We supply linear modules to machine builders, who fit them into dispensing, marking and inspection machines. Several now ask for a two-axis linear stage: a long level axis that carries a short one square across it, ready for their own motors.

1. Working stroke: at least 550 mm on the long axis and 90 mm on the short one, with overtravel on top.
2. Payload: 15 kg, centred on the tool plate, anywhere in the field.
3. Speed 500 mm/s and acceleration 5 m/s² on both axes, cycling all day.
4. Repeatability ±0.02 mm on each axis. The axes are square within 0.05 mm over 100 mm.
5. Customers' servos run at 3,000 rpm and have a 60 mm square face, a 50 mm pilot, four M4 on a 70 mm circle and a 14 mm shaft, 30 mm long. Long axis: 1.27 N m continuous, 3.82 peak. Short axis: 0.64 and 1.91.
6. Tool plates have four M5 screws, 76 mm apart along the long axis and 74 mm across it, and two 5 mm pins 76 mm apart.
7. Without motors, at most 1,050 x 400 x 190 mm and 20 kg.
8. It bolts to a flat bed. Some machines give access from below, others only from above.
9. Customers add a home switch and two limit switches to each axis, adjustable along it, on M3 square nuts. They also add a cable chain for the moving axis.
10. If a control fails, either axis may reach its end at full speed with the payload and the motor at peak torque. Only what cushions the blow may need replacing.
11. Indoor machines with light dust. Regreasing must not need dismantling.
12. 300 a year, built to order. We saw, mill, turn and assemble. New tooling must also serve our single-axis modules, and one fitter builds each stage with hand tools.

The designer's answer:

**What has to move**

The long axis, X, carries the payload and the whole short axis, Y. I allow 8 kg for Y with its motor, the adapter and X's own carriage, so 23 kg moves, and 5 m/s² asks 115 N before anything that turns is counted.

A toothed belt is the first candidate. On a 30 mm pulley the motor would turn at only 320 rpm at 500 mm/s, and its continuous torque would give 1.27 / 0.015 = 85 N. That needs a gearbox. A ball screw of 10 mm lead reaches 500 mm/s at exactly 3,000 rpm and gives 2π x 0.9 x 1.27 / 0.01 = 718 N continuous. A 5 mm lead would need 6,000 rpm, which the servos don't have.

With screw and rotor included, X stores about 6.2 J at full speed, like a slide of 2 x 6.2 / 0.5² = 50 kg. Accelerating it takes 250 N plus friction, against 718 N. Y stores 3.8 J, so it acts like 30 kg and takes 150 N against 362 N.

The long screw must not whip. It is 16 mm across and 13.2 mm at the root of its track. The longest free length in the working stroke is 744 mm, from the nut at the motor end to the far bearing. The usual rule for one fixed and one supported end gives 15.1 x 10⁷ x 13.2 / 744² = 3,600 rpm. I settle on 635 mm of working stroke, which leaves room for 6 mm of overtravel at each end inside a 940 mm module.

**Two sections, not one**

Using one set of profiles for both axes would save three dies: base, cover and carriage. But X's carriage is 135 mm long and Y's can be 92, so Y would grow by 43 mm for the same stroke, and X would have to carry it. I draw two sets, 120 and 88 mm wide, and both also serve as single modules.

On X the nut lies between the guide blocks, in a keel 40 mm wide, with the screw 36 mm above the base's underside. Where the base lies straight on the bed, the 60 mm motor then clears it by 6 mm. On Y the same keel between two 27 mm blocks would need 94 mm, so the screw goes above the blocks, at 46 mm.

X runs on two 15 mm profile rails 76 mm apart, Y on two 12 mm miniature rails 38 mm apart. The payload at the end of Y's stroke is 108 mm from X's middle: 147 N x 0.108 m = 16 N m, or about 105 N more on each loaded X block. These are rated at 7.8 kN.

Bases, covers and carriages are extruded in 6063-T6. An extruded face isn't a rail seat, so the die leaves 0.5 mm on seats and shoulders and 1 mm under each base. The underside is milled first and the seats from it. One rail bears on its shoulder. The second stands 0.2 mm clear, and the carriage sets it parallel.

**One drive train for both axes**

The motor plate is 12 mm 6061-T6 with a 50 mm pilot bore, and two blind dowels put that bore on the screw's axis. A clamping jaw coupling, rated 7.4 N m against a peak of 3.82, joins the 14 mm shaft to a 10 mm stub.

Two 7001 angular contact bearings, face to face, hold the screw at the motor end. A lock nut clamps their inner rings through a collar, and a cap clamps the outer ones. The cap stands 0.5 mm off the housing, so it always bears on the rings. At the far end a 6000 slides in a plain bore. A 20 K rise lengthens the 820 mm thread by 0.19 mm, and this must not load the bearings.

The nut sits in a 28.5 mm bore with about 0.25 mm of room each way. It centres itself on the screw before its four M5 are tightened.

**Hitting the end**

Each end has two polyurethane bumpers, 14 x 12 mm, with 6.5 mm of give above their screw heads. I take a pair as 1,350 N/mm. With the motor still pushing at peak, X then meets 6.8 kN and squeezes them 5 mm; Y meets 4.5 kN and squeezes them 3.3 mm.

At the motor end the bumpers stand on 12 mm posts. Without these the nut's flange screws would strike the bearing cap.

The far supports are the tight spot. On X the force acts 35 mm above the seat, and the two M5 stand 15 mm from the tipping edge: 6.8 x 35 / 15 / 2 = 7.9 kN each. On Y it is 4.5 x 23 / 7.5 / 2 = 6.9 kN. The screws are class 10.9, drawn to 9 kN. X's support leans on its 12 mm end plate. Y's end plate is only 6 mm thick, so two dowels take the thrust there.

**Crossing the axes**

Y could bolt straight to X's carriage, but its screws come from below, where the carriage is in the way. A 12 mm cross-shaped adapter solves this. It is screwed under Y on the bench, then lowered onto two dowels and fixed at four corners that stay open beside Y. All its dowel holes are reamed in one set-up. The pins have 0.02 mm of play over 108 and 145 mm, which allows about 0.03 mm of skew over 100 mm.

**Covers, grease, switches**

X's cover is screwed only at its ends, so four ribs stiffen it. The carriage closes over it as a hollow section. Y's cover rests on the two bearing supports, between open wings that carry the tool.

Grease nipples in the nuts and X's blocks, and oil holes in Y's blocks, are reached with a needle through the side slots. T-slots along both sides of each base take the M3 square nuts, which enter through windows in the end plates. The carriages have M4 holes for the flags, and the adapter has two for the chain bracket.

**Onto the bed**

From below, fourteen M6 threads hold the base straight on the bed. From above, the fourteen M5 through the floor need the cover off, and X's cover must slide 119 + 135 = 254 mm out beyond the far end, with the carriage at the motor end, before it lifts off. Not every machine has that room, so four bed bars lie across under the base, each screwed to two of the M6 threads. Each takes an M6 from above on either side, 80 mm from the middle, with the carriage run out of the way. For a machine open from below, the stage is built without them.

The bars are 180 x 40 mm, of 6061-T6, and are milled side by side to 14 mm, so that they don't bend the base. When Y hits its end, up to 4.5 kN acts 125 mm above the base's underside. If one bar had to hold all of it, its screw would take 4.5 x 125 / 99 = 5.7 kN. Between the bed's screw and the base's far edge the bar would then bend with 5.7 x 41 x 99 / 140 = 165 N m, or about 175 N/mm², and the alloy bears 240.

**Building it**

The bed bars go on first, with the base upside down. Rails and blocks follow, then the carriage and the far support. The screw and nut pass in from the motor end. The bearing housing, assembled on the bench, follows, then collar, lock nut, floating bearing and end plate. The far support is tightened with the carriage run up to it, so X's comes into line by itself. Coupling, motor plate and cover come last.

**Check against the brief**

- Stroke: met, 635 x 100 mm against 550 x 90.
- Payload: met on guide load at rest, with about 160 N on an X block and 40 N on a Y block rated at 3.72 kN. The brief gives no height for its centre of gravity, so a tall tool needs its own check.
- Speed and acceleration: met by calculation. Life when cycling all day is still to be worked out, with the preloads.
- Repeatability: to be tested, with a preloaded nut, which the parts list doesn't specify yet. Warming by 20 K would shift X's far position by about 0.15 mm and Y's by about 0.03: if ±0.02 must hold from cold, which the buyer is to be asked, each axis needs a linear scale.
- Squareness: to be tested. The pins alone may use 0.03 of the 0.05 mm. The tolerances of the other dowel holes and the rails must be added up before release.
- Motor and tool faces: met: pilot 50 mm, M4 on 70 mm, hub within the shaft's 30 mm; M5 at 76 x 74 mm, pin holes 76 mm apart.
- Size: met, 940 x 356 x 182 mm over the bed bars and the proud screw heads on Y's end plate, against 1,050 x 400 x 190.
- Mass: estimated at 17.9 kg, of which the bed bars and their screws are 1.1, against 20; the first one is to be weighed.
- Bolting down: met, from below with fourteen M6 threads and from above through the bed bars, with the cover on.
- Switches and chain: met.
- Crash: to be tested. X's far screws have only 1.1 kN in hand, the four M4 of its end plate share the thrust, and I estimate that 4.7 kN passes through one 7001, which bears about 6. Before release, the M4s' share and the spread in tightening are to be worked out, and the screws enlarged if need be.
- Dust: to be tested. The side slots are open, so the seals of the blocks, nuts and bearings must keep it out.
- Regreasing: to be tried with a needle.
- Tooling and fitting: met for tooling, as the six dies and the bumper's mould also serve single modules. The fitter's work is to be tried on the first stage.

I accept one more trade-off: the tool works from 8 to 108 mm to one side of X's middle; centring it would put Y's motor face 221 mm out instead of 163.

design.py (build123d, millimetres) builds the pieces and their assembly, and ends with product, the parts list, where each made piece names the folder of its shop programs. Its other words: bodies: what moves as one, the first standing still; joins: how the copies of a body hold; joints: a tree, each at 0 in the pose drawn; flexible: thin and springy; stops: copies that meet at the end of a range; couples: gears, screws, belts and cables; order: each copy with the way it comes from, and how far; show: about six seconds of the product at work; stands: false if it is held, hung or bolted down; mounted: what a wall, door or bench holds; carries: the load of its use; yearly: how many are made in a year; spec: the ratings, loads, sizes and flows of such a product; tools: tool points with their payload; unit: two parts of one bought reducer or screw. Part 1 of 2:

FILE: design.py
"""Two-axis ball screw cross stage, as it is sold: with couplings, without motors and switches."""

import math

from build123d import *


# Each module has its own frame: x across, y along from its motor face, z up from its underside.
# A piece that lies along the module starts at y = 0 with the face that looks toward the motor.

UP, DOWN, FRONT, BACK, RIGHT, LEFT = (0, 0, 1), (0, 0, -1), (0, -1, 0), (0, 1, 0), (1, 0, 0), (-1, 0, 0)
SIDES = (1, -1)
STANDING = (Align.CENTER, Align.CENTER, Align.MIN)
HANGING = (Align.CENTER, Align.CENTER, Align.MAX)

# Metric screws and their holes
PITCH = {3: 0.5, 4: 0.7, 5: 0.8, 6: 1}
CLEARANCE = {3: 3.4, 4: 4.5, 5: 5.5, 6: 6.6}
COUNTERBORE = {3: 6, 4: 8, 5: 10, 6: 11}
HEAD = {3: 5.5, 4: 7, 5: 8.5, 6: 10}
KEY = {3: 2.5, 4: 3, 5: 4, 6: 5}
DRILL_POINT = 140
LEAD_IN, EDGE_BREAK = 0.5, 0.3
REAM_STOCK, REAM_RUN_OUT = 0.2, 0.6
DOWEL_D, DOWEL_L, DOWEL_HOLE = 5, 16, 9
DOWEL_PIN, DOWEL_PRESS, DOWEL_SLIP = 5.01, 4.98, 5.03  # the m6 pin, the hole that keeps it and the hole that comes off it

# Extrusions
DIE_RADIUS, FOOT_BEVEL = 0.4, 1
RUNNING_GAP = 1  # between a carriage and the walls
SEAT_STOCK = 0.5  # left on seats and shoulders for milling
FOOT_STOCK = 1  # left under each base, whose mounting face is milled flat before its seats
FLOAT = 0.2  # the second rail, its blocks and the far support of X stand clear of their shoulders
SLOT_MOUTH, SLOT_LIP, SLOT_W, SLOT_DEPTH = 4, 1.5, 6.4, 4.2  # T-slot for the switches' DIN 562 M3 nuts
NUT_WINDOW_L, NUT_WINDOW_W = 9.5, 3  # the nuts go in through the end plate
FLAG_SPAN, FLAG_THREAD, FLAG_DEPTH = 15, 4, 6  # in the carriage's side, for the flag that trips the switches
FLUTES, FLUTE_PITCH, FLUTE_W, FLUTE_DEPTH = 4, 2.1, 1.4, 0.6
COVER_T = 2.5
COVER_SCREW, COVER_SCREW_X, COVER_SCREW_HEAD = (3, 8), 10, 6
LABEL_L, LABEL_W, LABEL_T, LABEL_Y = 60, 38, 0.15, 43

# Motor face of a 60 mm servo: pilot 50 H7, four M4 on a 70 mm circle. Two dowels in the base's end put the pilot on the screw's axis.
MOTOR_PLATE_T, PILOT_D, MOTOR_PCD, MOTOR_THREAD = 12, 50, 70, 4

# Ball screw 16 x 10 with ends for size 12 supports, and its DIN 69051 nut
SCREW_D, LEAD, TRACK_R, TRACK_DEPTH = 16, 10, 1.7, 1.4
JOURNAL_D, JOURNAL_L, JOURNAL_THREAD_L, JOURNAL_PITCH = 12, 36, 14, 1
STUB_D, STUB_L = 10, 15
TAIL_D, TAIL_L, GROOVE_D, GROOVE_W = 10, 11, 9.6, 1.1
NUT_D, NUT_L, FLANGE_D, FLANGE_T, FLANGE_FLATS, NUT_PCD = 28, 57, 48, 10, 40, 38
NUT_HOLE_ANGLES = (0, 45, 135, 180, 225, 315)  # the four slanted ones take screws
NUT_FIT, NUT_BORE_L, PASSAGE_D = 0.02, 48, 20  # the nut's body is g6
NUT_ROOM = 0.5  # in the carriage's bore: the nut centres itself on the screw before its flange is drawn tight
NUT_BORE_D = NUT_D + NUT_ROOM
NUT_SCREW, BUTTON_D, BUTTON_H, BUTTON_KEY = (5, 20), 9.5, 2.75, 3
NIPPLE_R, NIPPLE_ANGLE = 23.5, 22.5  # the oil hole looks out through the side slot, for a grease gun's needle
NIPPLE_THREAD, NIPPLE_THREAD_L, NIPPLE_AF, NIPPLE_H, OIL_HOLE_L = 6, 6.5, 7, 3, 8
NIPPLE_WAY = Vector(RIGHT).rotate(Axis.Z, -NIPPLE_ANGLE)

# Screw bearings: a pair of 7001 face to face at the motor end, a 6000 at the far end
BEARING_W, FIXED_D, FIXED_RING_D, FLOATING_D, FLOATING_RING_D = 8, 28, 17, 26, 15.1
HOUSING_Y, HOUSING_L, HOUSING_THROAT = 65, 30, 23
FOOT_SCREW_IN, FAR_SCREW_IN, HOUSING_SCREW_END = 7, 10, 6
DOWEL_RELIEF_D, DOWEL_LAND = 6, 10  # the housing's dowels are driven in from above
FLOATING_IN = 4
POCKET_R = 4  # the base is milled out from each end to this far past the support
CAP_W, CAP_T, CAP_R, SPIGOT_L, SPIGOT_FIT = 36, 4, 3, 3, 0.04
CAP_GAP = 0.5  # the cap stands off its housing, so its spigot clamps the outer rings whatever their width
CAP_SCREW, CAP_SCREW_SQUARE, CAP_SCREW_HEAD = (3, 10), 27, 6.72
COLLAR_L, COLLAR_BORE = 7.5, 12.1
LOCK_NUT_AF, LOCK_NUT_D, LOCK_NUT_T, LOCK_NUT_NOSE, SET_SCREW = 22, 24.5, 8, 4, (4, 5)
SET_SCREW_TIP, SET_SCREW_ANGLES = 0.9, (30, 150)
FIXED_BORE_L = 2 * BEARING_W + SPIGOT_L
SHOULDER_Y = HOUSING_Y + HOUSING_L - SPIGOT_L
COLLAR_Y = SHOULDER_Y - 2 * BEARING_W - COLLAR_L

# Jaw coupling
COUPLING_Y, COUPLING_D, COUPLING_L, HUB_L, MOTOR_SHAFT_D = 19, 30, 35, 11, 14
JAW_R, JAW_ANGLE, JAW_GAP = 8, 30, 1
CLAMP_SCREW, CLAMP_X, CLAMP_SEAT, SLIT = (3, 12), 10.5, 4.5, 1

# Bumpers of 95 Shore A, with 6.5 of give above their screws. From full speed with the payload, X squeezes a pair by 3,
# or by 5 if its motor goes on pushing with peak torque; Y squeezes it by 2.4 or 3.3.
BUMPER_D, BUMPER_L, BUMPER_FLOOR, BUMPER_DRAFT, BUMPER_SCREW = 14, 12, 2.5, 1, (3, 8)
BUMPER_ROOM, BUMPER_SINK = 18, 5  # the far pair has wells to bulge in: in the support on X, in the carriage on Y
POST_AF, POST_D, POST_L, POST_STUD = 14, 15, 12, (4, 8)  # posts at the motor end keep the nut's screws off the bearing cap
POST_RELIEF_D, POST_RELIEF_W = 3, 1.3

# Adapter
ADAPTER_T, ARM_L, ARM_W, ARM_R, ADAPTER_CORNER = 12, 202, 101, 7, 1
ADAPTER_SCREW, ADAPTER_SCREW_X, ADAPTER_SCREW_END, ADAPTER_SINK = (5, 14), 53, 6, 5.5
ADAPTER_DOWEL_X = 54
CROSS_SCREW, CROSS_SCREW_ALONG, CROSS_DOWEL_ALONG, CROSS_ACROSS, CROSS_SINK = (6, 16), 85, 65, 32.5, 6.5
CHAIN_SPAN, CHAIN_THREAD, CHAIN_DEPTH = 25, 4, 8  # under the arm on the side of Y's motor, for the bracket of a cable chain

# Mounting holes in the floor of the long module, with an 8 H7 locating hole and slot
MOUNT_THREAD, MOUNT_SINK, MOUNT_X, MOUNT_PITCH, MOUNT_ROWS = 5, 5.5, 16, 120, 7
BED_THREAD, BED_DEPTH, BED_X = 6, 12, 39  # tapped from below between the rail screws: the stage is bolted down with its cover on

# Bars under every second row of these threads, for beds open only from above; they are left off where the bed is open from below
BARS, BAR_L, BAR_W, BAR_T, BAR_SCREW, BAR_SINK, BAR_BOLT_X = 4, 180, 40, 14, (6, 16), 8.5, 80
LOCATOR_D, LOCATOR_SLOT, LOCATOR_SPAN = 8, 12, 600


class Long:
    """Sizes of the long module, X."""

    name = "X"
    length, width, wall_top, axis_z, cover_top = 940, 120, 54, 36, 72
    wall, wall_bevel, slot_z, flute_z = 3, 3, 8, 37
    groove_z, groove_depth = (19.5, 21.5), 1
    floor, trough, ledge_top = 10, 26, 22.5
    voids = [(29, 33, 3.5, 13), (45, 52, 3.5, 13)]  # x0, x1, z0, z1
    cover_half, cover_flat, eave_z, knee_r = 49.5, 35.5, 65.5, 10
    cover_y, cover_l = 0, length
    rib_xs, rib_w, rib_z, rib_play = (16, 26), 3, 63, 1  # ribs under the cover, which pass through the end plate
    rib_cut_half, rib_cut_r = 34.5, 7.5  # they are milled off over the motor plate
    end_plate_t, neck_r, plate_bevel = 12, 3.5, 1.5
    ports = [(39, 8), (54, 18.5)]
    plate_screw, end_screw, plate_dowel = (4, 16), (4, 14), (20, 5)
    plate_sink = end_sink = 4.5
    cover_screws_y = (MOTOR_PLATE_T / 2, length - end_plate_t / 2)

    # Size 15 rails with low blocks
    rail_x, seat_z, rail_y, rail_l, rail_pitch, rail_holes = 38, 19, 107, 800, 60, 14
    rail_w, rail_h, rail_waist, rail_screw, rail_bore, rail_sink = 15, 12.5, 11, (4, 16), 7.5, 5.3
    shoulder_side = 1  # outboard of the rail
    block_w, block_h, block_gap, block_l, block_steel, seal_t = 34, 24, 4.5, 57, 40, 2
    block_square, block_depth, block_screw, block_screw_in, block_end = 26, 6, (4, 12), 5, 29
    oil_d, oil_z, oil_depth, nipple_l, nipple_af = 4, 18.5, 8, 6, 6  # an M4 nipple in each block's outer end, for a needle laid into the side slot

    carriage_y, carriage_l, carriage_top, cover_gap = 357, 135, 78, 1.2
    window_half, window_eave = 51, 66.2  # the cover passes through the carriage
    keel_half, keel_z, shoulder_h, deck_z = 20, 17, 3.5, 61
    flag_z, flag_sides = 60, (RIGHT, LEFT)

    # Supports; the far one is set in line between the walls of its pocket and bears against the end plate
    support_y, foot_top, pillar_half, pillar_top = 908, 26, 33, 62
    support_l, support_screw_y = length - end_plate_t - support_y, 5
    pocket_z, pocket_half, foot_screw, foot_screw_x = 16, 45, (4, 50), 38
    foot_half = pocket_half - FLOAT
    housing_half, housing_top = 44, pillar_top
    foot_screw_finish = "black steel"  # class 12.9
    far_screw, far_screw_x = (5, 20), foot_screw_x
    post, far_bumper, far_bumper_y = (31, 54), (22, 51), BUMPER_SINK


class Cross:
    """Sizes of the short module, Y."""

    name = "Y"
    length, width, wall_top, axis_z, cover_top = 353, 88, 44, 46, 71
    overhang = 163  # from its motor face to the middle of the long module
    wall, wall_bevel, slot_z, flute_z = 4, 1, 17.5, 26
    floor, trough, rib_top, pad_x, gutter_z, inside_x = 6, 10, 14, 29, 11, 36.5
    recess_z = (23, 33.5)  # the wall is thin between its T-slot and its upper screw
    cover_half, cover_flat, eave_z, lip_z, knee_r = 31, 28, 68, 63, DIE_RADIUS
    end_plate_t, neck_r, plate_bevel, motor_plate_top = 6, 4, 2, 78
    cover_play = 0.5  # to each plate
    cover_y, cover_l = MOTOR_PLATE_T + cover_play, length - MOTOR_PLATE_T - end_plate_t - 2 * cover_play
    ports = [(40, 5), (40, 37)]
    plate_screw, plate_sink, notch_w = (3, 16), 3.5, 6.5
    end_screw, end_sink = (3, 12), 0
    plate_dowel = (24, 6)

    # Miniature size 12 rails with long blocks
    rail_x, seat_z, rail_y, rail_l, rail_pitch, rail_holes = 19, 12, 104, 225, 25, 9
    rail_w, rail_h, rail_waist, rail_screw, rail_bore, rail_sink = 12, 8, 10, (3, 10), 6, 4.5
    shoulder_side = -1  # inboard of the rail
    block_w, block_h, block_gap, block_l, block_steel, seal_t = 27, 13, 3, 45.4, 32.4, 1.5
    block_square, block_depth, block_screw, block_screw_in, block_end = 20, 3.5, (3, 8), 3, 22.7
    oil_d, oil_z, oil_depth = 2, 10.5, 6  # an oil hole in each block's outer end, for a needle laid into the side slot

    carriage_y, carriage_l, carriage_top, cover_gap = 218, 92, 73, 1.5
    wing_z, wing_bevel = 46, (2, 4)
    hump_half, shoulder_h = 25.5, 2
    tool_x, tool_span, tool_thread, tool_depth = 38, 74, 5, 10
    flag_z, flag_sides = 65, (RIGHT,)

    support_y, foot_half, foot_top, pillar_half, pillar_top = 330, 35, 50, 18, cover_top - COVER_T
    support_l = 15
    support_screw_y = support_l / 2
    pocket_z, pocket_half, foot_screw, foot_screw_x = seat_z, 20, (4, 40), 22.5
    housing_half, housing_top = foot_half, foot_top
    foot_screw_finish = "stainless steel"
    far_screw, far_screw_x, far_dowel_x = (5, 40), 24, 16  # two dowels take the thrust of the far stop
    post, far_bumper, far_bumper_y = (28.5, 31.5), (18, 35), 0
    cover_screws_y = (HOUSING_Y + HOUSING_L / 2, support_y + support_l / 2)


MODULES = (Long, Cross)
Long.place = Pos(0, 0, BAR_T)  # it stands on its bed bars
ADAPTER_AT = Long.place * Pos(0, Long.carriage_y + Long.carriage_l / 2, Long.carriage_top)
Cross.place = ADAPTER_AT * Pos(-Cross.overhang, 0, ADAPTER_T) * Rot(0, 0, -90)


# ---------------------------------------------------------------- sizes that follow, and hole patterns


def base_length(m):
    return m.length - MOTOR_PLATE_T - m.end_plate_t


def thread_length(m):
    return m.support_y + FLOATING_IN - SHOULDER_Y


def block_top(m):
    return m.seat_z + m.block_h


def block_screw_seat(m):
    return block_top(m) + m.block_screw[1] - m.block_screw_in


def foot_screw_seat(m):
    return m.pocket_z + m.foot_screw[1] - FOOT_SCREW_IN


def far_screw_seat(m):
    return m.pocket_z + m.far_screw[1] - FAR_SCREW_IN


def travel(m):
    """From the drawn place to the bumpers at each end."""
    return [HOUSING_Y + HOUSING_L + POST_L + BUMPER_L - m.carriage_y, m.support_y + BUMPER_SINK - BUMPER_L - m.carriage_y - m.carriage_l]


def tap_depth(screw, grip):
    """The thread runs a pitch and a half past the screw's tip, to the next half millimetre."""
    d, length = screw
    return math.ceil(2 * (length - grip + 1.5 * PITCH[d])) / 2


def drill_depth(d, thread):
    return thread + 2 * PITCH[d]


def base_ends(m):
    """Each end of a base, the way it faces, and how deep it is tapped for its plate."""
    return [(0, FRONT, tap_depth(m.plate_screw, MOTOR_PLATE_T - m.plate_sink)), (base_length(m), BACK, tap_depth(m.end_screw, m.end_plate_t - m.end_sink))]


def point_length(d):
    return d / 2 / math.tan(math.radians(DRILL_POINT / 2))


def rows(x, ys, z):
    """Holes in two rows along the module."""
    return [(side * x, y, z) for side in SIDES for y in ys]


def pairs(spots, y):
    """Holes in an end face, left and right of the middle."""
    return [(side * x, y, z) for x, z in spots for side in SIDES]


def square(m, size, y):
    """Four holes in an end face, about the screw's axis."""
    return pairs([(size / 2, m.axis_z + side * size / 2) for side in SIDES], y)


def spaced(middle, pitch, count):
    return [middle + (k - (count - 1) / 2) * pitch for k in range(count)]


def motor_holes(m):
    return square(m, MOTOR_PCD / math.sqrt(2), 0)


def nut_holes(m, y):
    return square(m, NUT_PCD / math.sqrt(2), y)


def rail_holes(m, start, z):
    return rows(m.rail_x, spaced(start + m.rail_l / 2, m.rail_pitch, m.rail_holes), z)


def block_middles(m, start):
    return [start + m.block_end, start + m.carriage_l - m.block_end]


def block_holes(m, start, z):
    ys = [y for middle in block_middles(m, start) for y in spaced(middle, m.block_square, 2)]
    return [hole for x in spaced(m.rail_x, m.block_square, 2) for hole in rows(x, ys, z)]


def housing_holes(m, start, z):
    return rows(m.foot_screw_x, [start + HOUSING_SCREW_END, start + HOUSING_L - HOUSING_SCREW_END], z)


def housing_dowels(m, start, z):
    return rows(m.foot_screw_x, [start + HOUSING_L / 2], z)


def support_holes(m, start, z):
    return rows(m.far_screw_x, [start + m.support_screw_y], z)


def support_dowels(m, start, z):
    return rows(m.far_dowel_x, [start + m.support_screw_y], z) if m is Cross else []


def foot_threads(m, z):
    """The screws of both supports, along the base: their holes, size and depth of thread."""
    return [(housing_holes(m, HOUSING_Y - MOTOR_PLATE_T, z), m.foot_screw[0], tap_depth(m.foot_screw, foot_screw_seat(m) - m.pocket_z)),
            (support_holes(m, m.support_y - MOTOR_PLATE_T, z), m.far_screw[0], tap_depth(m.far_screw, far_screw_seat(m) - m.pocket_z))]


def foot_dowels(m):
    """The dowels of both supports, along the base."""
    return housing_dowels(m, HOUSING_Y - MOTOR_PLATE_T, m.pocket_z) + support_dowels(m, m.support_y - MOTOR_PLATE_T, m.pocket_z)


def nut_windows(m, y):
    return pairs([(m.width / 2 - (SLOT_LIP + SLOT_DEPTH) / 2, m.slot_z)], y)


def cover_holes(m):
    return rows(COVER_SCREW_X, [y - m.cover_y for y in m.cover_screws_y], m.cover_top)


def cover_ribs():
    return [side * x for x in Long.rib_xs for side in SIDES]


def cap_holes():
    return rows(CAP_SCREW_SQUARE / 2, spaced(0, CAP_SCREW_SQUARE, 2), CAP_T)


def notches():
    """Middles of the slots that seat the screw heads in the short module's motor plate."""
    return pairs([(x + Cross.notch_w / 2, z) for x, z in Cross.ports], 0)


def adapter_holes(middle, z):
    return rows(ADAPTER_SCREW_X, spaced(middle, Long.carriage_l - 2 * ADAPTER_SCREW_END, 2), z)


def cross_holes(z):
    """The screws of the short module, in the adapter's frame."""
    return rows(CROSS_SCREW_ALONG, [-CROSS_ACROSS, CROSS_ACROSS], z)


def cross_dowels(z):
    return [(side * CROSS_DOWEL_ALONG, side * CROSS_ACROSS, z) for side in SIDES]


def chain_holes():
    return [(-CROSS_SCREW_ALONG, y, 0) for y in spaced(0, CHAIN_SPAN, 2)]


def under_cross_base(holes):
    """Holes of the adapter, in the frame of the short module's base."""
    return [(-y, x + Cross.overhang - MOTOR_PLATE_T, 0) for x, y, _ in holes]


def mount_holes():
    return rows(MOUNT_X, spaced(base_length(Long) / 2, MOUNT_PITCH, MOUNT_ROWS), Long.floor)


def bed_holes():
    return rows(BED_X, spaced(Long.rail_y + Long.rail_l / 2 - MOTOR_PLATE_T, MOUNT_PITCH, MOUNT_ROWS), 0)


def bar_rows():
    """Middles of the bed bars, along the long module."""
    return spaced(Long.rail_y + Long.rail_l / 2, 2 * MOUNT_PITCH, BARS)


def locators():
    return [(0, y, Long.floor) for y in spaced(base_length(Long) / 2, LOCATOR_SPAN, 2)]


def tool_holes():
    return rows(Cross.tool_x, spaced(Cross.carriage_l / 2, Cross.tool_span, 2), Cross.carriage_top)


def flag_holes(m, way):
    return [(way[0] * m.width / 2, y, m.flag_z) for y in spaced(m.carriage_l / 2, FLAG_SPAN, 2)]


def block_port(m, depth=0):
    """A point on the axis of a guide block's oil hole, so far below the face of its end seal."""
    return (0, depth - m.block_l / 2, m.oil_z)


def rail_seat(m, side):
    """The milled seat of a rail, from its shoulder to its open edge."""
    shoulder = m.rail_x + m.shoulder_side * (m.rail_w / 2 + (FLOAT if side < 0 else 0))
    return side * shoulder, side * (m.trough if m is Long else m.pad_x)


def block_shoulder(m, side):
    return side * (m.rail_x - m.block_w / 2 - (FLOAT if side < 0 else 0))


def pockets(m):
    """From and to, along the base: the seats of the supports are open to its ends."""
    return [(-POCKET_R, HOUSING_Y + HOUSING_L - MOTOR_PLATE_T + POCKET_R), (m.support_y - MOTOR_PLATE_T - POCKET_R, base_length(m) + POCKET_R)]


# ---------------------------------------------------------------- hole features, cut into the part being built


def facing(points, way):
    return [Plane(origin=point, z_dir=way).location for point in points]


def plain_holes(points, way, d, depth, lead_in=0.0, drill_point=False):
    with Locations(*facing(points, way)):
        Cylinder(d / 2, depth, align=HANGING, mode=Mode.SUBTRACT)
        if lead_in:
            Cone(d / 2, d / 2 + lead_in, lead_in, align=HANGING, mode=Mode.SUBTRACT)
        if drill_point:
            with Locations((0, 0, -depth)):
                Cone(0, d / 2, point_length(d), align=HANGING, mode=Mode.SUBTRACT)


def tapped_holes(points, way, d, depth, lead_in=0.0):
    plain_holes(points, way, d - PITCH[d], drill_depth(d, depth), drill_point=True)
    plain_holes(points, way, d, depth, lead_in)


def counterbored_holes(points, way, d, sink, depth):
    plain_holes(points, way, CLEARANCE[d], depth)
    if sink:
        plain_holes(points, way, COUNTERBORE[d], sink)


def dowel_holes(points, way, d):
    plain_holes(points, way, DOWEL_D - REAM_STOCK, DOWEL_HOLE + REAM_RUN_OUT, drill_point=True)
    plain_holes(points, way, d, DOWEL_HOLE, LEAD_IN)


def slab(xs, ys, zs, mode):
    with Locations((min(xs), min(ys), min(zs))):
        Box(*(max(v) - min(v) for v in (xs, ys, zs)), align=Align.MIN, mode=mode)


# ---------------------------------------------------------------- sections and outlines, as (x, z)


def symmetric(half, radius=0.0):
    """An outline from the corners of its right half, from the bottom up. A third number is that corner's own radius."""
    corners = [(*corner, radius)[:3] for corner in half]
    corners += [(-x, z, r) for x, z, r in reversed(corners)]
    with BuildSketch() as outline:
        Polygon(*[corner[:2] for corner in corners], align=None)
        for r in sorted({corner[2] for corner in corners} - {0}):
            spots = [Vector(x, z) for x, z, own in corners if own == r]
            fillet([v for v in outline.vertices() if any((Vector(v) - spot).length < 1e-4 for spot in spots)], r)
    return outline.sketch


def foot(m, stock=0):
    return [(m.width / 2 - FOOT_BEVEL - stock, -stock), (m.width / 2, FOOT_BEVEL)]


def side_wall(m):
    """The outside of a base from its foot up: T-slot, groove and flutes."""
    x, z = m.width / 2, m.slot_z
    slot = [(x, SLOT_MOUTH / 2), (x - SLOT_LIP, SLOT_MOUTH / 2), (x - SLOT_LIP, SLOT_W / 2), (x - SLOT_DEPTH, SLOT_W / 2)]
    corners = [*foot(m, FOOT_STOCK), *[(u, z - v) for u, v in slot], *[(u, z + v) for u, v in reversed(slot)]]
    if m is Long:
        low, high = m.groove_z
        corners += [(x, low), (x - m.groove_depth, low), (x - m.groove_depth, high), (x, high)]
    for k in range(FLUTES):
        z = m.flute_z + k * FLUTE_PITCH
        corners += [(x, z - FLUTE_W / 2), (x - FLUTE_DEPTH, z), (x, z + FLUTE_W / 2)]
    return corners


def x_base_section():
    m = Long
    x, inside = m.width / 2, m.width / 2 - m.wall
    shoulder, pad = m.rail_x + m.rail_w / 2 - SEAT_STOCK, m.seat_z + SEAT_STOCK
    top = [(x, m.wall_top - m.wall_bevel), (x - m.plate_bevel, m.wall_top), (inside, m.wall_top)]
    ledge = [(inside, m.ledge_top, 1), (shoulder, m.ledge_top), (shoulder, pad), (m.trough, pad), (m.trough, m.floor, 2)]
    with BuildSketch() as section:
        add(symmetric(side_wall(m) + top + ledge, DIE_RADIUS))
        for x0, x1, z0, z1 in m.voids:
            with Locations(*[(side * (x0 + x1) / 2, (z0 + z1) / 2) for side in SIDES]):
                RectangleRounded(x1 - x0, z1 - z0, 1.5, mode=Mode.SUBTRACT)
    return section.sketch


def y_base_section():
    m = Cross
    x, inside = m.width / 2, m.width / 2 - m.wall
    shoulder, pad, slope = m.rail_x - m.rail_w / 2 + SEAT_STOCK, m.seat_z + SEAT_STOCK, inside - m.inside_x
    low, high = m.recess_z
    top = [(x, m.wall_top - m.wall_bevel), (x - m.wall_bevel, m.wall_top), (inside, m.wall_top), (m.inside_x, m.wall_top - slope)]
    recess = [(m.inside_x, high), (inside, high - slope), (inside, low + slope), (m.inside_x, low)]
    gutter = [(m.inside_x, m.gutter_z), (m.pad_x, m.gutter_z), (m.pad_x, pad)]
    rib = [(shoulder, pad), (shoulder, m.rib_top), (m.trough, m.rib_top), (m.trough, m.floor, 2)]
    return symmetric(side_wall(m) + top + recess + gutter + rib, DIE_RADIUS)


def cover_underside(m):
    """The eave and the knee under a cover."""
    slope = math.atan2(m.cover_top - m.eave_z, m.cover_half - m.cover_flat)
    return (m.cover_half, m.eave_z - COVER_T / math.cos(slope)), (m.cover_flat - COVER_T * math.tan(slope / 2), m.cover_top - COVER_T)


def cover_section(m):
    eave, knee = cover_underside(m)
    if m is Long:
        rib = [(-m.rib_w / 2, knee[1]), (-m.rib_w / 2, m.rib_z), (m.rib_w / 2, m.rib_z), (m.rib_w / 2, knee[1])]
        under = [*[(x + u, z) for x in m.rib_xs for u, z in rib], knee, eave]
    else:
        under = [knee, (eave[0] - COVER_T, eave[1] + COVER_T), (eave[0] - COVER_T, m.lip_z), (eave[0], m.lip_z)]
    return symmetric([*under, (m.cover_half, m.eave_z), (m.cover_flat, m.cover_top, m.knee_r)], DIE_RADIUS)


def rib_cut_outline():
    reach = MOTOR_PLATE_T + Long.rib_play
    return symmetric([(Long.rib_cut_half, -reach), (Long.rib_cut_half, reach)], Long.rib_cut_r)


def x_carriage_section():
    m = Long
    x, body, shoulder = m.width / 2, m.width / 2 - m.wall - RUNNING_GAP, block_shoulder(m, 1) + SEAT_STOCK
    seat, wing, top = block_top(m) - SEAT_STOCK, m.wall_top + RUNNING_GAP, m.carriage_top + SEAT_STOCK
    under = seat - m.shoulder_h
    keel = [(m.keel_half, m.keel_z, 2), (m.keel_half, under - (shoulder - m.keel_half)), (shoulder, under), (shoulder, seat)]
    window = [(m.window_half, m.deck_z), (m.window_half, m.window_eave), (m.cover_flat + 0.5, m.cover_top + m.cover_gap)]
    with BuildSketch() as section:
        add(symmetric([*keel, (body, seat), (body, wing), (x, wing), (x, top)], DIE_RADIUS))
        add(symmetric(window, 1), mode=Mode.SUBTRACT)
        with Locations((0, m.axis_z)):
            Circle(PASSAGE_D / 2, mode=Mode.SUBTRACT)
    return section.sketch


def y_carriage_section():
    m = Cross
    x, body, rib, wing = m.width / 2, m.inside_x - RUNNING_GAP, block_shoulder(m, 1) + SEAT_STOCK, m.cover_half + m.cover_gap
    seat, top = block_top(m) - SEAT_STOCK, m.carriage_top + SEAT_STOCK
    channel, hump = m.lip_z - m.cover_gap, m.cover_top - COVER_T - m.cover_gap
    under = [(rib, seat - m.shoulder_h), (rib, seat), (body, seat), (body, m.wing_z, 2), (x - m.wing_bevel[0], m.wing_z), (x, m.wing_z + m.wing_bevel[1])]
    over = [(x, top), (wing, top), (wing, channel), (m.hump_half, channel), (m.hump_half, hump, 1)]
    with BuildSketch() as section:
        add(symmetric(under + over, DIE_RADIUS))
        with Locations((0, m.axis_z)):
            Circle(PASSAGE_D / 2, mode=Mode.SUBTRACT)
    return section.sketch


def shouldered_outline(m, bevel, crown):
    x = m.width / 2
    return symmetric([*foot(m), (x, m.wall_top - bevel), (x - bevel, m.wall_top), (m.cover_half, m.wall_top, m.neck_r), *crown])


def x_plate_outline():
    """The cover lies on the flat; the slopes stand just clear of it."""
    eave, knee = cover_underside(Long)
    return shouldered_outline(Long, Long.plate_bevel, [(eave[0], eave[1] - 0.2), (knee[0] - 0.4, knee[1])])


def y_motor_plate_outline():
    x, top, bevel = Cross.width / 2, Cross.motor_plate_top, Cross.plate_bevel
    return symmetric([*foot(Cross), (x, top - bevel), (x - bevel, top)])


def y_end_plate_outline():
    return shouldered_outline(Cross, Cross.wall_bevel, [(Cross.cover_half, Cross.eave_z), (Cross.cover_flat, Cross.cover_top)])


def support_outline(m, half, step_z):
    """A block with a lead-in at its foot, stepped in to a pillar above step_z; on the short module it also carries the cover."""
    pillar = [(m.pillar_half, step_z), (m.pillar_half, m.pillar_top)] if step_z < m.pillar_top else []
    return symmetric([(half - LEAD_IN, m.pocket_z), (half, m.pocket_z + LEAD_IN), (half, step_z), *pillar])


def pocket_outline(m, ends):
    return symmetric([(m.pocket_half, y) for y in ends], POCKET_R)


def nut_window_outlines(m):
    with BuildSketch() as windows:
        with Locations(*[(x, z) for x, _, z in nut_windows(m, 0)]):
            SlotOverall(NUT_WINDOW_L, NUT_WINDOW_W, rotation=90)
    return windows.sketch


def adapter_outline():
    x, y, arm_x, arm_y = Long.width / 2, Long.carriage_l / 2, ARM_L / 2, ARM_W / 2
    return symmetric([(x, -y), (x, -arm_y, ARM_R), (arm_x, -arm_y), (arm_x, arm_y), (x, arm_y, ARM_R), (x, y)], ADAPTER_CORNER)


def cap_outline():
    return symmetric([(CAP_W / 2, -CAP_W / 2), (CAP_W / 2, CAP_W / 2)], CAP_R)


# ---------------------------------------------------------------- made pieces


def base_features(m):
    length = base_length(m)
    slab((-m.width / 2, m.width / 2), (0, length), (-FOOT_STOCK, 0), Mode.SUBTRACT)  # mounting face
    for side in SIDES:  # rail seats
        slab(rail_seat(m, side), (0, length), (m.seat_z, m.seat_z + m.rail_h), Mode.SUBTRACT)
    for ends in pockets(m):  # seats of the two supports
        extrude(Plane.XY.offset(m.pocket_z) * pocket_outline(m, ends), m.rail_h, mode=Mode.SUBTRACT)
    tapped_holes(rail_holes(m, m.rail_y - MOTOR_PLATE_T, m.seat_z), UP, m.rail_screw[0], tap_depth(m.rail_screw, m.rail_h - m.rail_sink))
    dowel_holes(foot_dowels(m), UP, DOWEL_PRESS)
    plain_holes(pairs([m.plate_dowel], 0), FRONT, DOWEL_PRESS, DOWEL_HOLE, LEAD_IN, drill_point=True)
    for y, way, depth in base_ends(m):
        tapped_holes(pairs(m.ports, y), way, m.plate_screw[0], depth)


def make_x_base():
    hole, slot = locators()
    with BuildPart() as base:
        extrude(Plane.XZ * x_base_section(), base_length(Long), dir=BACK)
        base_features(Long)
        for holes, d, depth in foot_threads(Long, Long.pocket_z):
            tapped_holes(holes, UP, d, depth)
        tapped_holes(bed_holes(), DOWN, BED_THREAD, BED_DEPTH, LEAD_IN)
        counterbored_holes(mount_holes(), UP, MOUNT_THREAD, MOUNT_SINK, Long.floor)
        plain_holes([hole], UP, LOCATOR_D, Long.floor)
        with BuildSketch(Plane(slot)):
            SlotOverall(LOCATOR_SLOT, LOCATOR_D, rotation=90)
        extrude(amount=-Long.floor, mode=Mode.SUBTRACT)
    return base.part


def make_y_base():
    with BuildPart() as base:
        extrude(Plane.XZ * y_base_section(), base_length(Cross), dir=BACK)
        base_features(Cross)
        for holes, d, _ in foot_threads(Cross, 0):
            plain_holes(holes, DOWN, d, Cross.pocket_z)  # tapped through
        plain_holes(under_cross_base(cross_holes(0)), DOWN, CROSS_SCREW[0], Cross.gutter_z)  # tapped through
        plain_holes(under_cross_base(cross_dowels(0)), DOWN, DOWEL_SLIP, Cross.gutter_z, LEAD_IN)
    return base.part


def cover(m):
    d = CLEARANCE[COVER_SCREW[0]]
    with BuildPart() as lid:
        extrude(Plane.XZ * cover_section(m), m.cover_l, dir=BACK)
        plain_holes(cover_holes(m), UP, d, COVER_T, (COVER_SCREW_HEAD - d) / 2)
        if m is Long:
            extrude(Plane.XY.offset(m.cover_top - COVER_T) * rib_cut_outline(), m.cover_top - m.rib_z, dir=DOWN, mode=Mode.SUBTRACT)
    return lid.part


def make_x_cover():
    return cover(Long)


def make_y_cover():
    return cover(Cross)


def carriage_features(m):
    along, top = (0, m.carriage_l), m.carriage_top
    slab((-m.width / 2, m.width / 2), along, (top, top + SEAT_STOCK), Mode.SUBTRACT)  # mounting face
    for side in SIDES:  # block seats
        slab((block_shoulder(m, side), side * m.width / 2), along, (m.seat_z, block_top(m)), Mode.SUBTRACT)
    counterbored_holes(block_holes(m, 0, top), UP, m.block_screw[0], top - block_screw_seat(m), top - block_top(m))
    plain_holes([(0, 0, m.axis_z)], FRONT, NUT_BORE_D, NUT_BORE_L, LEAD_IN)  # for the DIN 69051 nut
    tapped_holes(nut_holes(m, 0), FRONT, NUT_SCREW[0], tap_depth(NUT_SCREW, FLANGE_T))
    for way in m.flag_sides:
        tapped_holes(flag_holes(m, way), way, FLAG_THREAD, FLAG_DEPTH, EDGE_BREAK)


def make_x_carriage():
    m = Long
    with BuildPart() as carriage:
        extrude(Plane.XZ * x_carriage_section(), m.carriage_l, dir=BACK)
        carriage_features(m)
        tapped_holes(adapter_holes(m.carriage_l / 2, m.carriage_top), UP, ADAPTER_SCREW[0], tap_depth(ADAPTER_SCREW, ADAPTER_T - ADAPTER_SINK))
        dowel_holes(rows(ADAPTER_DOWEL_X, [m.carriage_l / 2], m.carriage_top), UP, DOWEL_PRESS)
    return carriage.part


def make_y_carriage():
    m = Cross
    with BuildPart() as carriage:
        extrude(Plane.XZ * y_carriage_section(), m.carriage_l, dir=BACK)
        carriage_features(m)
        tapped_holes(tool_holes(), UP, m.tool_thread, m.tool_depth, LEAD_IN)
        dowel_holes(rows(m.tool_x, [m.carriage_l / 2], m.carriage_top), UP, DOWEL_D)  # H7, for the tool's ISO 2338 pins
        plain_holes(pairs([m.far_bumper], m.carriage_l), BACK, BUMPER_ROOM, BUMPER_SINK)
    return carriage.part


def motor_face(m):
    plain_holes([(0, 0, m.axis_z)], FRONT, PILOT_D, MOTOR_PLATE_T, LEAD_IN)
    plain_holes(motor_holes(m), FRONT, MOTOR_THREAD, MOTOR_PLATE_T, LEAD_IN)  # tapped through
    dowel_holes(pairs([m.plate_dowel], MOTOR_PLATE_T), BACK, DOWEL_SLIP)  # blind


def cover_threads(m, y):
    tapped_holes(rows(COVER_SCREW_X, [y], m.cover_top - COVER_T), UP, COVER_SCREW[0], tap_depth(COVER_SCREW, COVER_T))


def make_x_motor_plate():
    with BuildPart() as plate:
        extrude(Plane.XZ * x_plate_outline(), MOTOR_PLATE_T, dir=BACK)
        motor_face(Long)
        counterbored_holes(pairs(Long.ports, 0), FRONT, Long.plate_screw[0], Long.plate_sink, MOTOR_PLATE_T)
        cover_threads(Long, MOTOR_PLATE_T / 2)
    return plate.part


def make_x_end_plate():
    t, notch_w = Long.end_plate_t, Long.rib_w + 2 * Long.rib_play
    with BuildPart() as plate:
        extrude(Plane.XZ * x_plate_outline(), t, dir=BACK)
        counterbored_holes(pairs(Long.ports, t), BACK, Long.end_screw[0], Long.end_sink, t)
        extrude(Plane.XZ * nut_window_outlines(Long), t, dir=BACK, mode=Mode.SUBTRACT)
        cover_threads(Long, t / 2)
        for x in cover_ribs():  # the cover slides out over this plate
            slab(spaced(x, notch_w, 2), (0, t), (Long.rib_z - Long.rib_play, Long.cover_top), Mode.SUBTRACT)
    return plate.part


def make_y_motor_plate():
    m = Cross
    with BuildPart() as plate:
        extrude(Plane.XZ * y_motor_plate_outline(), MOTOR_PLATE_T, dir=BACK)
        motor_face(m)
        plain_holes(pairs(m.ports, 0), FRONT, CLEARANCE[m.plate_screw[0]], MOTOR_PLATE_T)
        with BuildSketch(Plane.XZ):  # seats of the screw heads, open to the side
            with Locations(*[(x, z) for x, _, z in notches()]):
                SlotCenterToCenter(m.notch_w, m.notch_w)
        extrude(amount=-m.plate_sink, mode=Mode.SUBTRACT)
    return plate.part


def make_y_end_plate():
    with BuildPart() as plate:
        extrude(Plane.XZ * y_end_plate_outline(), Cross.end_plate_t, dir=BACK)
        plain_holes(pairs(Cross.ports, 0), FRONT, CLEARANCE[Cross.end_screw[0]], Cross.end_plate_t)
        extrude(Plane.XZ * nut_window_outlines(Cross), Cross.end_plate_t, dir=BACK, mode=Mode.SUBTRACT)
    return plate.part


def bearing_housing(m):
    top, height = m.housing_top, m.housing_top - m.pocket_z
    with BuildPart() as housing:
        extrude(Plane.XZ * support_outline(m, m.housing_half, top), HOUSING_L, dir=BACK)
        plain_holes([(0, HOUSING_L, m.axis_z)], BACK, HOUSING_THROAT, HOUSING_L)
        plain_holes([(0, HOUSING_L, m.axis_z)], BACK, FIXED_D, FIXED_BORE_L, LEAD_IN)  # H7, for two 7001
        tapped_holes(square(m, CAP_SCREW_SQUARE, HOUSING_L), BACK, CAP_SCREW[0], tap_depth(CAP_SCREW, CAP_T))
        tapped_holes(pairs([m.post], HOUSING_L), BACK, POST_STUD[0], tap_depth(POST_STUD, 0))
        counterbored_holes(housing_holes(m, 0, top), UP, m.foot_screw[0], top - foot_screw_seat(m), height)
        plain_holes(housing_dowels(m, 0, top), UP, DOWEL_SLIP, height)
        plain_holes(housing_dowels(m, 0, top), UP, DOWEL_RELIEF_D, height - DOWEL_LAND, drill_point=True)
        if m is Cross:
            cover_threads(m, HOUSING_L / 2)
    return housing.part


def make_x_bearing_housing():
    return bearing_housing(Long)


def make_y_bearing_housing():
    return bearing_housing(Cross)


def far_support(m):
    with BuildPart() as support:
        extrude(Plane.XZ * support_outline(m, m.foot_half, m.foot_top), m.support_l, dir=BACK)
        plain_holes([(0, 0, m.axis_z)], FRONT, FLOATING_D, m.support_l, LEAD_IN)  # H7: the 6000 slides as the screw warms
        plain_holes([(0, m.support_l, m.axis_z)], BACK, FLOATING_D, m.support_l, LEAD_IN)
        tapped_holes(pairs([m.far_bumper], m.far_bumper_y), FRONT, BUMPER_SCREW[0], tap_depth(BUMPER_SCREW, BUMPER_FLOOR))
        counterbored_holes(support_holes(m, 0, m.foot_top), UP, m.far_screw[0], m.foot_top - far_screw_seat(m), m.foot_top - m.pocket_z)
        if m is Long:
            plain_holes(pairs([m.far_bumper], 0), FRONT, BUMPER_ROOM, BUMPER_SINK)
        else:
            dowel_holes(support_dowels(m, 0, m.pocket_z), DOWN, DOWEL_SLIP)
            cover_threads(m, m.support_l / 2)
    return support.part


def make_x_far_support():
    return far_support(Long)


def make_y_far_support():
    return far_support(Cross)


def make_adapter():
    with BuildPart() as adapter:
        extrude(adapter_outline(), ADAPTER_T, dir=UP)
        counterbored_holes(adapter_holes(0, ADAPTER_T), UP, ADAPTER_SCREW[0], ADAPTER_SINK, ADAPTER_T)
        counterbored_holes(cross_holes(0), DOWN, CROSS_SCREW[0], CROSS_SINK, ADAPTER_T)
        plain_holes(rows(ADAPTER_DOWEL_X, [0], 0), DOWN, DOWEL_SLIP, ADAPTER_T, LEAD_IN)
        dowel_holes(cross_dowels(ADAPTER_T), UP, DOWEL_PRESS)
        tapped_holes(chain_holes(), DOWN, CHAIN_THREAD, CHAIN_DEPTH)
    return adapter.part


def make_bed_bar():
    with BuildPart() as bar:
        Box(BAR_L, BAR_W, BAR_T, align=STANDING)
        counterbored_holes(rows(BED_X, [0], 0), DOWN, BAR_SCREW[0], BAR_SINK, BAR_T)  # to the base
        counterbored_holes(rows(BAR_BOLT_X, [0], BAR_T), UP, BAR_SCREW[0], BAR_SINK, BAR_T)  # to the bed
    return bar.part


def make_bearing_cap():
    d = CLEARANCE[CAP_SCREW[0]]
    with BuildPart() as cap:
        extrude(cap_outline(), CAP_T, dir=UP)
        Cylinder((FIXED_D - SPIGOT_FIT) / 2, SPIGOT_L + CAP_GAP, align=HANGING)
        chamfer(cap.edges().sort_by(Axis.Z)[0], LEAD_IN)
        Hole(HOUSING_THROAT / 2)
        plain_holes(cap_holes(), UP, d, CAP_T, (CAP_SCREW_HEAD - d) / 2)
    return cap.part


def make_spacer_collar():
    with BuildPart() as collar:
        Cylinder(FIXED_RING_D / 2, COLLAR_L, align=STANDING)
        Hole(COLLAR_BORE / 2)
        chamfer(collar.edges().filter_by(GeomType.CIRCLE), EDGE_BREAK)
    return collar.part


def set_screw_ways():
    return [Vector(1, 0, 0).rotate(Axis.Z, -angle) for angle in SET_SCREW_ANGLES]


def make_lock_nut():
    length = LOCK_NUT_T + LOCK_NUT_NOSE
    with BuildPart() as nut:
        Cylinder(LOCK_NUT_D / 2, LOCK_NUT_T, align=STANDING)
        chamfer(nut.edges().filter_by(GeomType.CIRCLE), LEAD_IN)
        with BuildSketch():
            RegularPolygon(LOCK_NUT_AF / 2, 6, major_radius=False)
        extrude(amount=LOCK_NUT_T, mode=Mode.INTERSECT)
        Cylinder(FIXED_RING_D / 2, length, align=STANDING)
        plain_holes([(0, 0, length)], UP, JOURNAL_D, length, EDGE_BREAK)  # M12 x 1
        for way in set_screw_ways():
            plain_holes([way * LOCK_NUT_AF / 2 + (0, 0, LOCK_NUT_T / 2)], way, SET_SCREW[0], LOCK_NUT_AF / 2)
    return nut.part


def make_bumper():
    lean, well, hole = math.tan(math.radians(BUMPER_DRAFT)), COUNTERBORE[BUMPER_SCREW[0]] / 2, CLEARANCE[BUMPER_SCREW[0]] / 2
    with BuildPart() as pad:
        with BuildSketch(Plane.XZ) as half:
            Polygon((hole, 0), (BUMPER_D / 2, 0), (BUMPER_D / 2 - lean * BUMPER_L, BUMPER_L), (well + lean * (BUMPER_L - BUMPER_FLOOR), BUMPER_L),
                    (well, BUMPER_FLOOR), (hole, BUMPER_FLOOR), align=None)
            fillet(half.vertices().group_by(Axis.Y)[-1], 0.5)
        revolve(axis=Axis.Z)
    return pad.part


def make_stop_post():
    d, length = POST_STUD
    with BuildPart() as post:
        Cylinder(POST_D / 2, POST_L, align=STANDING)
        chamfer(post.edges().filter_by(GeomType.CIRCLE), EDGE_BREAK)
        with BuildSketch():
            RegularPolygon(POST_AF / 2, 6, major_radius=False)
        extrude(amount=POST_L, mode=Mode.INTERSECT)
        Cylinder(POST_RELIEF_D / 2, POST_RELIEF_W, align=HANGING)
        with Locations((0, 0, -POST_RELIEF_W)):
            Cylinder(d / 2, length - POST_RELIEF_W, align=HANGING)
        chamfer(post.edges().sort_by(Axis.Z)[0], LEAD_IN)
        tapped_holes([(0, 0, POST_L)], UP, BUMPER_SCREW[0], tap_depth(BUMPER_SCREW, BUMPER_FLOOR))
    return post.part


# ---------------------------------------------------------------- bought pieces


def make_cap_screw(d, length):
    with BuildPart() as screw:
        Cylinder(HEAD[d] / 2, d, align=STANDING)
        Cylinder(d / 2, length, align=HANGING)
        ends = screw.edges().filter_by(GeomType.CIRCLE).sort_by(Axis.Z)
        chamfer([ends[0], ends[-1]], 0.1 * d)
        with BuildSketch(Plane.XY.offset(d)):
            RegularPolygon(KEY[d] / 2, 6, major_radius=False)
        extrude(amount=-0.55 * d, mode=Mode.SUBTRACT)
    return screw.part


def make_button_screw():
    d, length = NUT_SCREW
    with BuildPart() as screw:
        with BuildSketch(Plane.XZ):
            with BuildLine():
                edge = Polyline((1.9, BUTTON_H), (0, BUTTON_H), (0, 0), (BUTTON_D / 2, 0), (BUTTON_D / 2, 0.4))
                RadiusArc(edge @ 0, edge @ 1, d)
            make_face()
        revolve(axis=Axis.Z)
        Cylinder(d / 2, length, align=HANGING)
        chamfer(screw.edges().sort_by(Axis.Z)[0], 0.1 * d)
        with BuildSketch(Plane.XY.offset(BUTTON_H)):
            RegularPolygon(BUTTON_KEY / 2, 6, major_radius=False)
        extrude(amount=-2, mode=Mode.SUBTRACT)
    return screw.part


def make_countersunk_screw(d, length, head, cross_recess=False):
    with BuildPart() as screw:
        Cylinder(d / 2, length, align=HANGING)
        chamfer(screw.edges().sort_by(Axis.Z)[0], 0.1 * d)
        Cone(d / 2, head / 2, (head - d) / 2, align=HANGING)
        if cross_recess:
            for plane in (Plane.XZ, Plane.YZ):
                with BuildSketch(plane):
                    Polygon((-1.6, 0), (-0.5, -1.8), (0.5, -1.8), (1.6, 0), align=None)
                extrude(amount=0.35, both=True, mode=Mode.SUBTRACT)
        else:
            with BuildSketch():
                RegularPolygon(1, 6, major_radius=False)
            extrude(amount=-1.4, mode=Mode.SUBTRACT)
    return screw.part


def make_set_screw():
    d, length = SET_SCREW
    with BuildPart() as screw:
        with Locations((0, 0, SET_SCREW_TIP)):
            Cylinder(d / 2, length - SET_SCREW_TIP, align=STANDING)
        chamfer(screw.edges().filter_by(GeomType.CIRCLE), 0.4)
        Cylinder(0.95, SET_SCREW_TIP, align=STANDING)  # the brass tip
        with BuildSketch(Plane.XY.offset(length)):
            RegularPolygon(1, 6, major_radius=False)
        extrude(amount=-2, mode=Mode.SUBTRACT)
    return screw.part


def make_dowel():
    with BuildPart() as pin:
        Cylinder(DOWEL_PIN / 2, DOWEL_L, align=STANDING)
        chamfer(pin.edges().filter_by(GeomType.CIRCLE), LEAD_IN)
    return pin.part


def make_ball_screw(m):
    length, centre = thread_length(m), SCREW_D / 2 + TRACK_R - TRACK_DEPTH
    with BuildPart() as track:
        with BuildLine():
            Helix(LEAD, LEAD, centre)
        with BuildSketch(Plane.XZ):
            with Locations((centre, 0)):
                Circle(TRACK_R)
        sweep(is_frenet=True)
    with BuildPart() as screw:
        Cylinder(SCREW_D / 2, length, align=STANDING, rotation=(0, 0, 90))
        Cylinder(JOURNAL_D / 2, JOURNAL_L, align=HANGING)
        Cylinder(STUB_D / 2, JOURNAL_L + STUB_L, align=HANGING)
        Cylinder(TAIL_D / 2, length + TAIL_L, align=STANDING)
        chamfer([level.sort_by(SortBy.RADIUS)[-1] for level in screw.edges().filter_by(GeomType.CIRCLE).group_by(Axis.Z)], LEAD_IN)
        for z, d, width in ((length + BEARING_W, GROOVE_D, GROOVE_W), (JOURNAL_THREAD_L - JOURNAL_L, JOURNAL_D - 1.4, 1.5)):
            with BuildSketch(Plane.XY.offset(z)):  # DIN 471 groove, and the thread's run-out
                Circle(SCREW_D / 2)
                Circle(d / 2, mode=Mode.SUBTRACT)
            extrude(amount=width, mode=Mode.SUBTRACT)
        with Locations(*[(0, 0, LEAD * (k + 0.5)) for k in range(length // LEAD - 1)]):  # the rolled track runs out at both shoulders
            add(track.part, mode=Mode.SUBTRACT)
    return screw.part


def oil_hole(depth=0):
    """A point on the axis of the nut's oil hole, so far below its mouth."""
    return NIPPLE_WAY * (NIPPLE_R - depth) + (0, 0, -FLANGE_T / 2)


def make_ball_nut():
    with BuildPart() as nut:
        Cylinder(FLANGE_D / 2, FLANGE_T, align=HANGING)
        Box(FLANGE_D, FLANGE_FLATS, FLANGE_T, align=HANGING, mode=Mode.INTERSECT)
        with Locations(*[Vector(NUT_PCD / 2, 0).rotate(Axis.Z, angle) for angle in NUT_HOLE_ANGLES]):
            Hole(CLEARANCE[NUT_SCREW[0]] / 2)
        Cylinder((NUT_D - NUT_FIT) / 2, NUT_L - FLANGE_T, align=STANDING)
        chamfer(nut.edges().sort_by(Axis.Z)[-1], 0.8)
        Hole(SCREW_D / 2 + 0.2)
        with Locations((0, 0, -FLANGE_T), (0, 0, NUT_L - FLANGE_T)):  # seats of the wipers
            Cylinder(SCREW_D / 2 + 3, 2, mode=Mode.SUBTRACT)
        plain_holes([oil_hole(-1)], NIPPLE_WAY, NIPPLE_AF + 1.5, 1)  # spot face
        plain_holes([oil_hole()], NIPPLE_WAY, NIPPLE_THREAD, OIL_HOLE_L)
        plain_holes([oil_hole()], NIPPLE_WAY, 3, NIPPLE_R)  # grease way to the balls
    return nut.part


def make_grease_nipple(d, length, across_flats):
    with BuildPart() as nipple:
        Cylinder(d / 2, length, align=HANGING)
        chamfer(nipple.edges().sort_by(Axis.Z)[0], LEAD_IN)
        with BuildSketch():
            RegularPolygon(across_flats / 2, 6, major_radius=False, rotation=30)
        extrude(amount=NIPPLE_H)
        plain_holes([(0, 0, NIPPLE_H)], UP, d / 3, NIPPLE_H + length, d / 4)  # funnel and grease way
    return nipple.part


def rail_section(m, play):
    w, waist, h = m.rail_w / 2 + play, m.rail_waist / 2 + play, m.rail_h
    return symmetric([(w, -play), (w, 0.45 * h), (waist, 0.58 * h), (waist, 0.68 * h), (w, 0.8 * h), (w, 0.95 * h + play), (w - 0.05 * h, h + play)])


def make_rail(m):
    with BuildPart() as rail:
        extrude(Plane.XZ * rail_section(m, 0), m.rail_l, dir=BACK)
        with Locations((0, m.rail_l / 2, m.rail_h)):
            with GridLocations(1, m.rail_pitch, 1, m.rail_holes):
                CounterBoreHole((m.rail_screw[0] + 0.5) / 2, m.rail_bore / 2, m.rail_sink)
    return rail.part


def end_cap_section(m):
    return symmetric([(m.block_w / 2 - 0.5, m.block_gap), (m.block_w / 2 - 0.5, m.block_h - 0.6, 1)])


def seal_screws(m, y, way, mode):
    """Two countersunk screws hold each end seal on its block."""
    with Locations(*facing(rows(m.block_w / 2 - 4, [y], (m.block_gap + m.block_h) / 2), way)):
        Cone(1, 2.2, m.seal_t, align=HANGING, mode=mode)

def make_guide_block(m):
    with BuildPart() as block:
        with Locations((0, 0, m.block_h)):
            Box(m.block_w, m.block_steel, m.block_h - m.block_gap, align=HANGING)
        chamfer(block.edges().filter_by(Axis.Y).group_by(Axis.Z)[-1], 0.4)
        extrude(Plane.XZ * end_cap_section(m), m.block_l / 2 - m.seal_t, both=True)  # ball returns
        seal_screws(m, -m.block_l / 2, FRONT, Mode.ADD)
        seal_screws(m, m.block_l / 2, BACK, Mode.ADD)
        extrude(Plane.XZ * rail_section(m, 0.05), m.block_l, both=True, mode=Mode.SUBTRACT)
        plain_holes(rows(m.block_square / 2, spaced(0, m.block_square, 2), m.block_h), UP, m.block_screw[0], m.block_depth)
        plain_holes([block_port(m)], FRONT, m.oil_d, m.oil_depth)  # to the ball returns; the port at the other end stays shut
    return block.part


def make_end_seal(m):
    with BuildPart() as seal:
        extrude(Plane.XZ * end_cap_section(m), m.seal_t / 2, both=True)
        extrude(Plane.XZ * rail_section(m, 0.05), m.seal_t, both=True, mode=Mode.SUBTRACT)
        seal_screws(m, m.seal_t / 2, BACK, Mode.SUBTRACT)
        plain_holes([(0, m.seal_t / 2, m.oil_z)], BACK, CLEARANCE.get(m.oil_d, m.oil_d), m.seal_t)
    return seal.part


def make_inner_ring(bore, d):
    with BuildPart() as ring:
        Cylinder(d / 2, BEARING_W, align=STANDING)
        Hole(bore / 2)
    return ring.part


def make_outer_ring(inner_d, d):
    with BuildPart() as ring:
        Cylinder(d / 2, BEARING_W, align=STANDING)
        chamfer(ring.edges().filter_by(GeomType.CIRCLE), 0.3)
        Hole(inner_d / 2 + 0.05)
        with Locations((0, 0, 0), (0, 0, BEARING_W)):  # the seals lie below the ring's faces
            Cylinder(d / 2 - 2.5, 0.8, mode=Mode.SUBTRACT)
    return ring.part


def make_circlip():
    inner, lug, gap = GROOVE_D / 2, 3.3, 2.4
    with BuildPart() as ring:
        with BuildSketch():
            with Locations((0, 0.36)):
                Circle(inner + 1.44)
            with Locations((-2.7, -2.9), (2.7, -2.9)):
                Rectangle(3, inner + lug, align=(Align.CENTER, Align.MAX))
            Circle(inner + lug, mode=Mode.INTERSECT)
            Circle(inner, mode=Mode.SUBTRACT)
            Rectangle(gap, 2 * GROOVE_D, align=(Align.CENTER, Align.MAX), mode=Mode.SUBTRACT)
            with Locations((-2.7, -6), (2.7, -6)):  # for the pliers
                Circle(0.75, mode=Mode.SUBTRACT)
        extrude(amount=1)
    return ring.part


def jaw_sectors(count, start):
    """Ring sectors as wide as a coupling's jaw."""
    flanks = [Vector(COUPLING_D, 0).rotate(Axis.Z, side * JAW_ANGLE / 2) for side in (-1, 1)]
    with BuildSketch() as sectors:
        for k in range(count):
            Polygon((0, 0), *flanks, align=None, rotation=start + k * 360 / count)
        Circle(COUPLING_D / 2, mode=Mode.INTERSECT)
        Circle(JAW_R, mode=Mode.SUBTRACT)
    return sectors.sketch


def make_coupling_hub(bore):
    d = CLAMP_SCREW[0]
    with BuildPart() as hub:
        Cylinder(COUPLING_D / 2, HUB_L, align=STANDING)
        Hole(bore / 2)
        chamfer(hub.edges().group_by(Axis.Z)[0], LEAD_IN)
        extrude(Plane.XY.offset(HUB_L) * jaw_sectors(3, 60), COUPLING_L - 2 * HUB_L - JAW_GAP, dir=UP)
        slab((0, COUPLING_D), (-SLIT / 2, SLIT / 2), (0, HUB_L), Mode.SUBTRACT)
        counterbored_holes([(CLAMP_X, -COUPLING_D / 2, HUB_L / 2)], FRONT, d, COUPLING_D / 2 - CLAMP_SEAT, COUPLING_D / 2)
        plain_holes([(CLAMP_X, 0, HUB_L / 2)], FRONT, d, COUPLING_D / 2)
    return hub.part


def make_coupling_spider():
    with BuildPart() as spider:
        with BuildSketch():
            Circle(COUPLING_D / 2 - 0.2)
            Circle(STUB_D / 2 + 0.5, mode=Mode.SUBTRACT)
            add(jaw_sectors(6, 0), mode=Mode.SUBTRACT)
        extrude(amount=COUPLING_L / 2 - HUB_L - JAW_GAP, both=True)
        with PolarLocations(COUPLING_D / 2 - 3, 6, 30):  # pips that keep the hubs apart
            Cylinder(1.2, COUPLING_L - 2 * HUB_L)
    return spider.part


def make_label():
    with BuildPart() as label:
        with BuildSketch():
            RectangleRounded(LABEL_W, LABEL_L, 2)
        extrude(amount=LABEL_T)
    return label.part
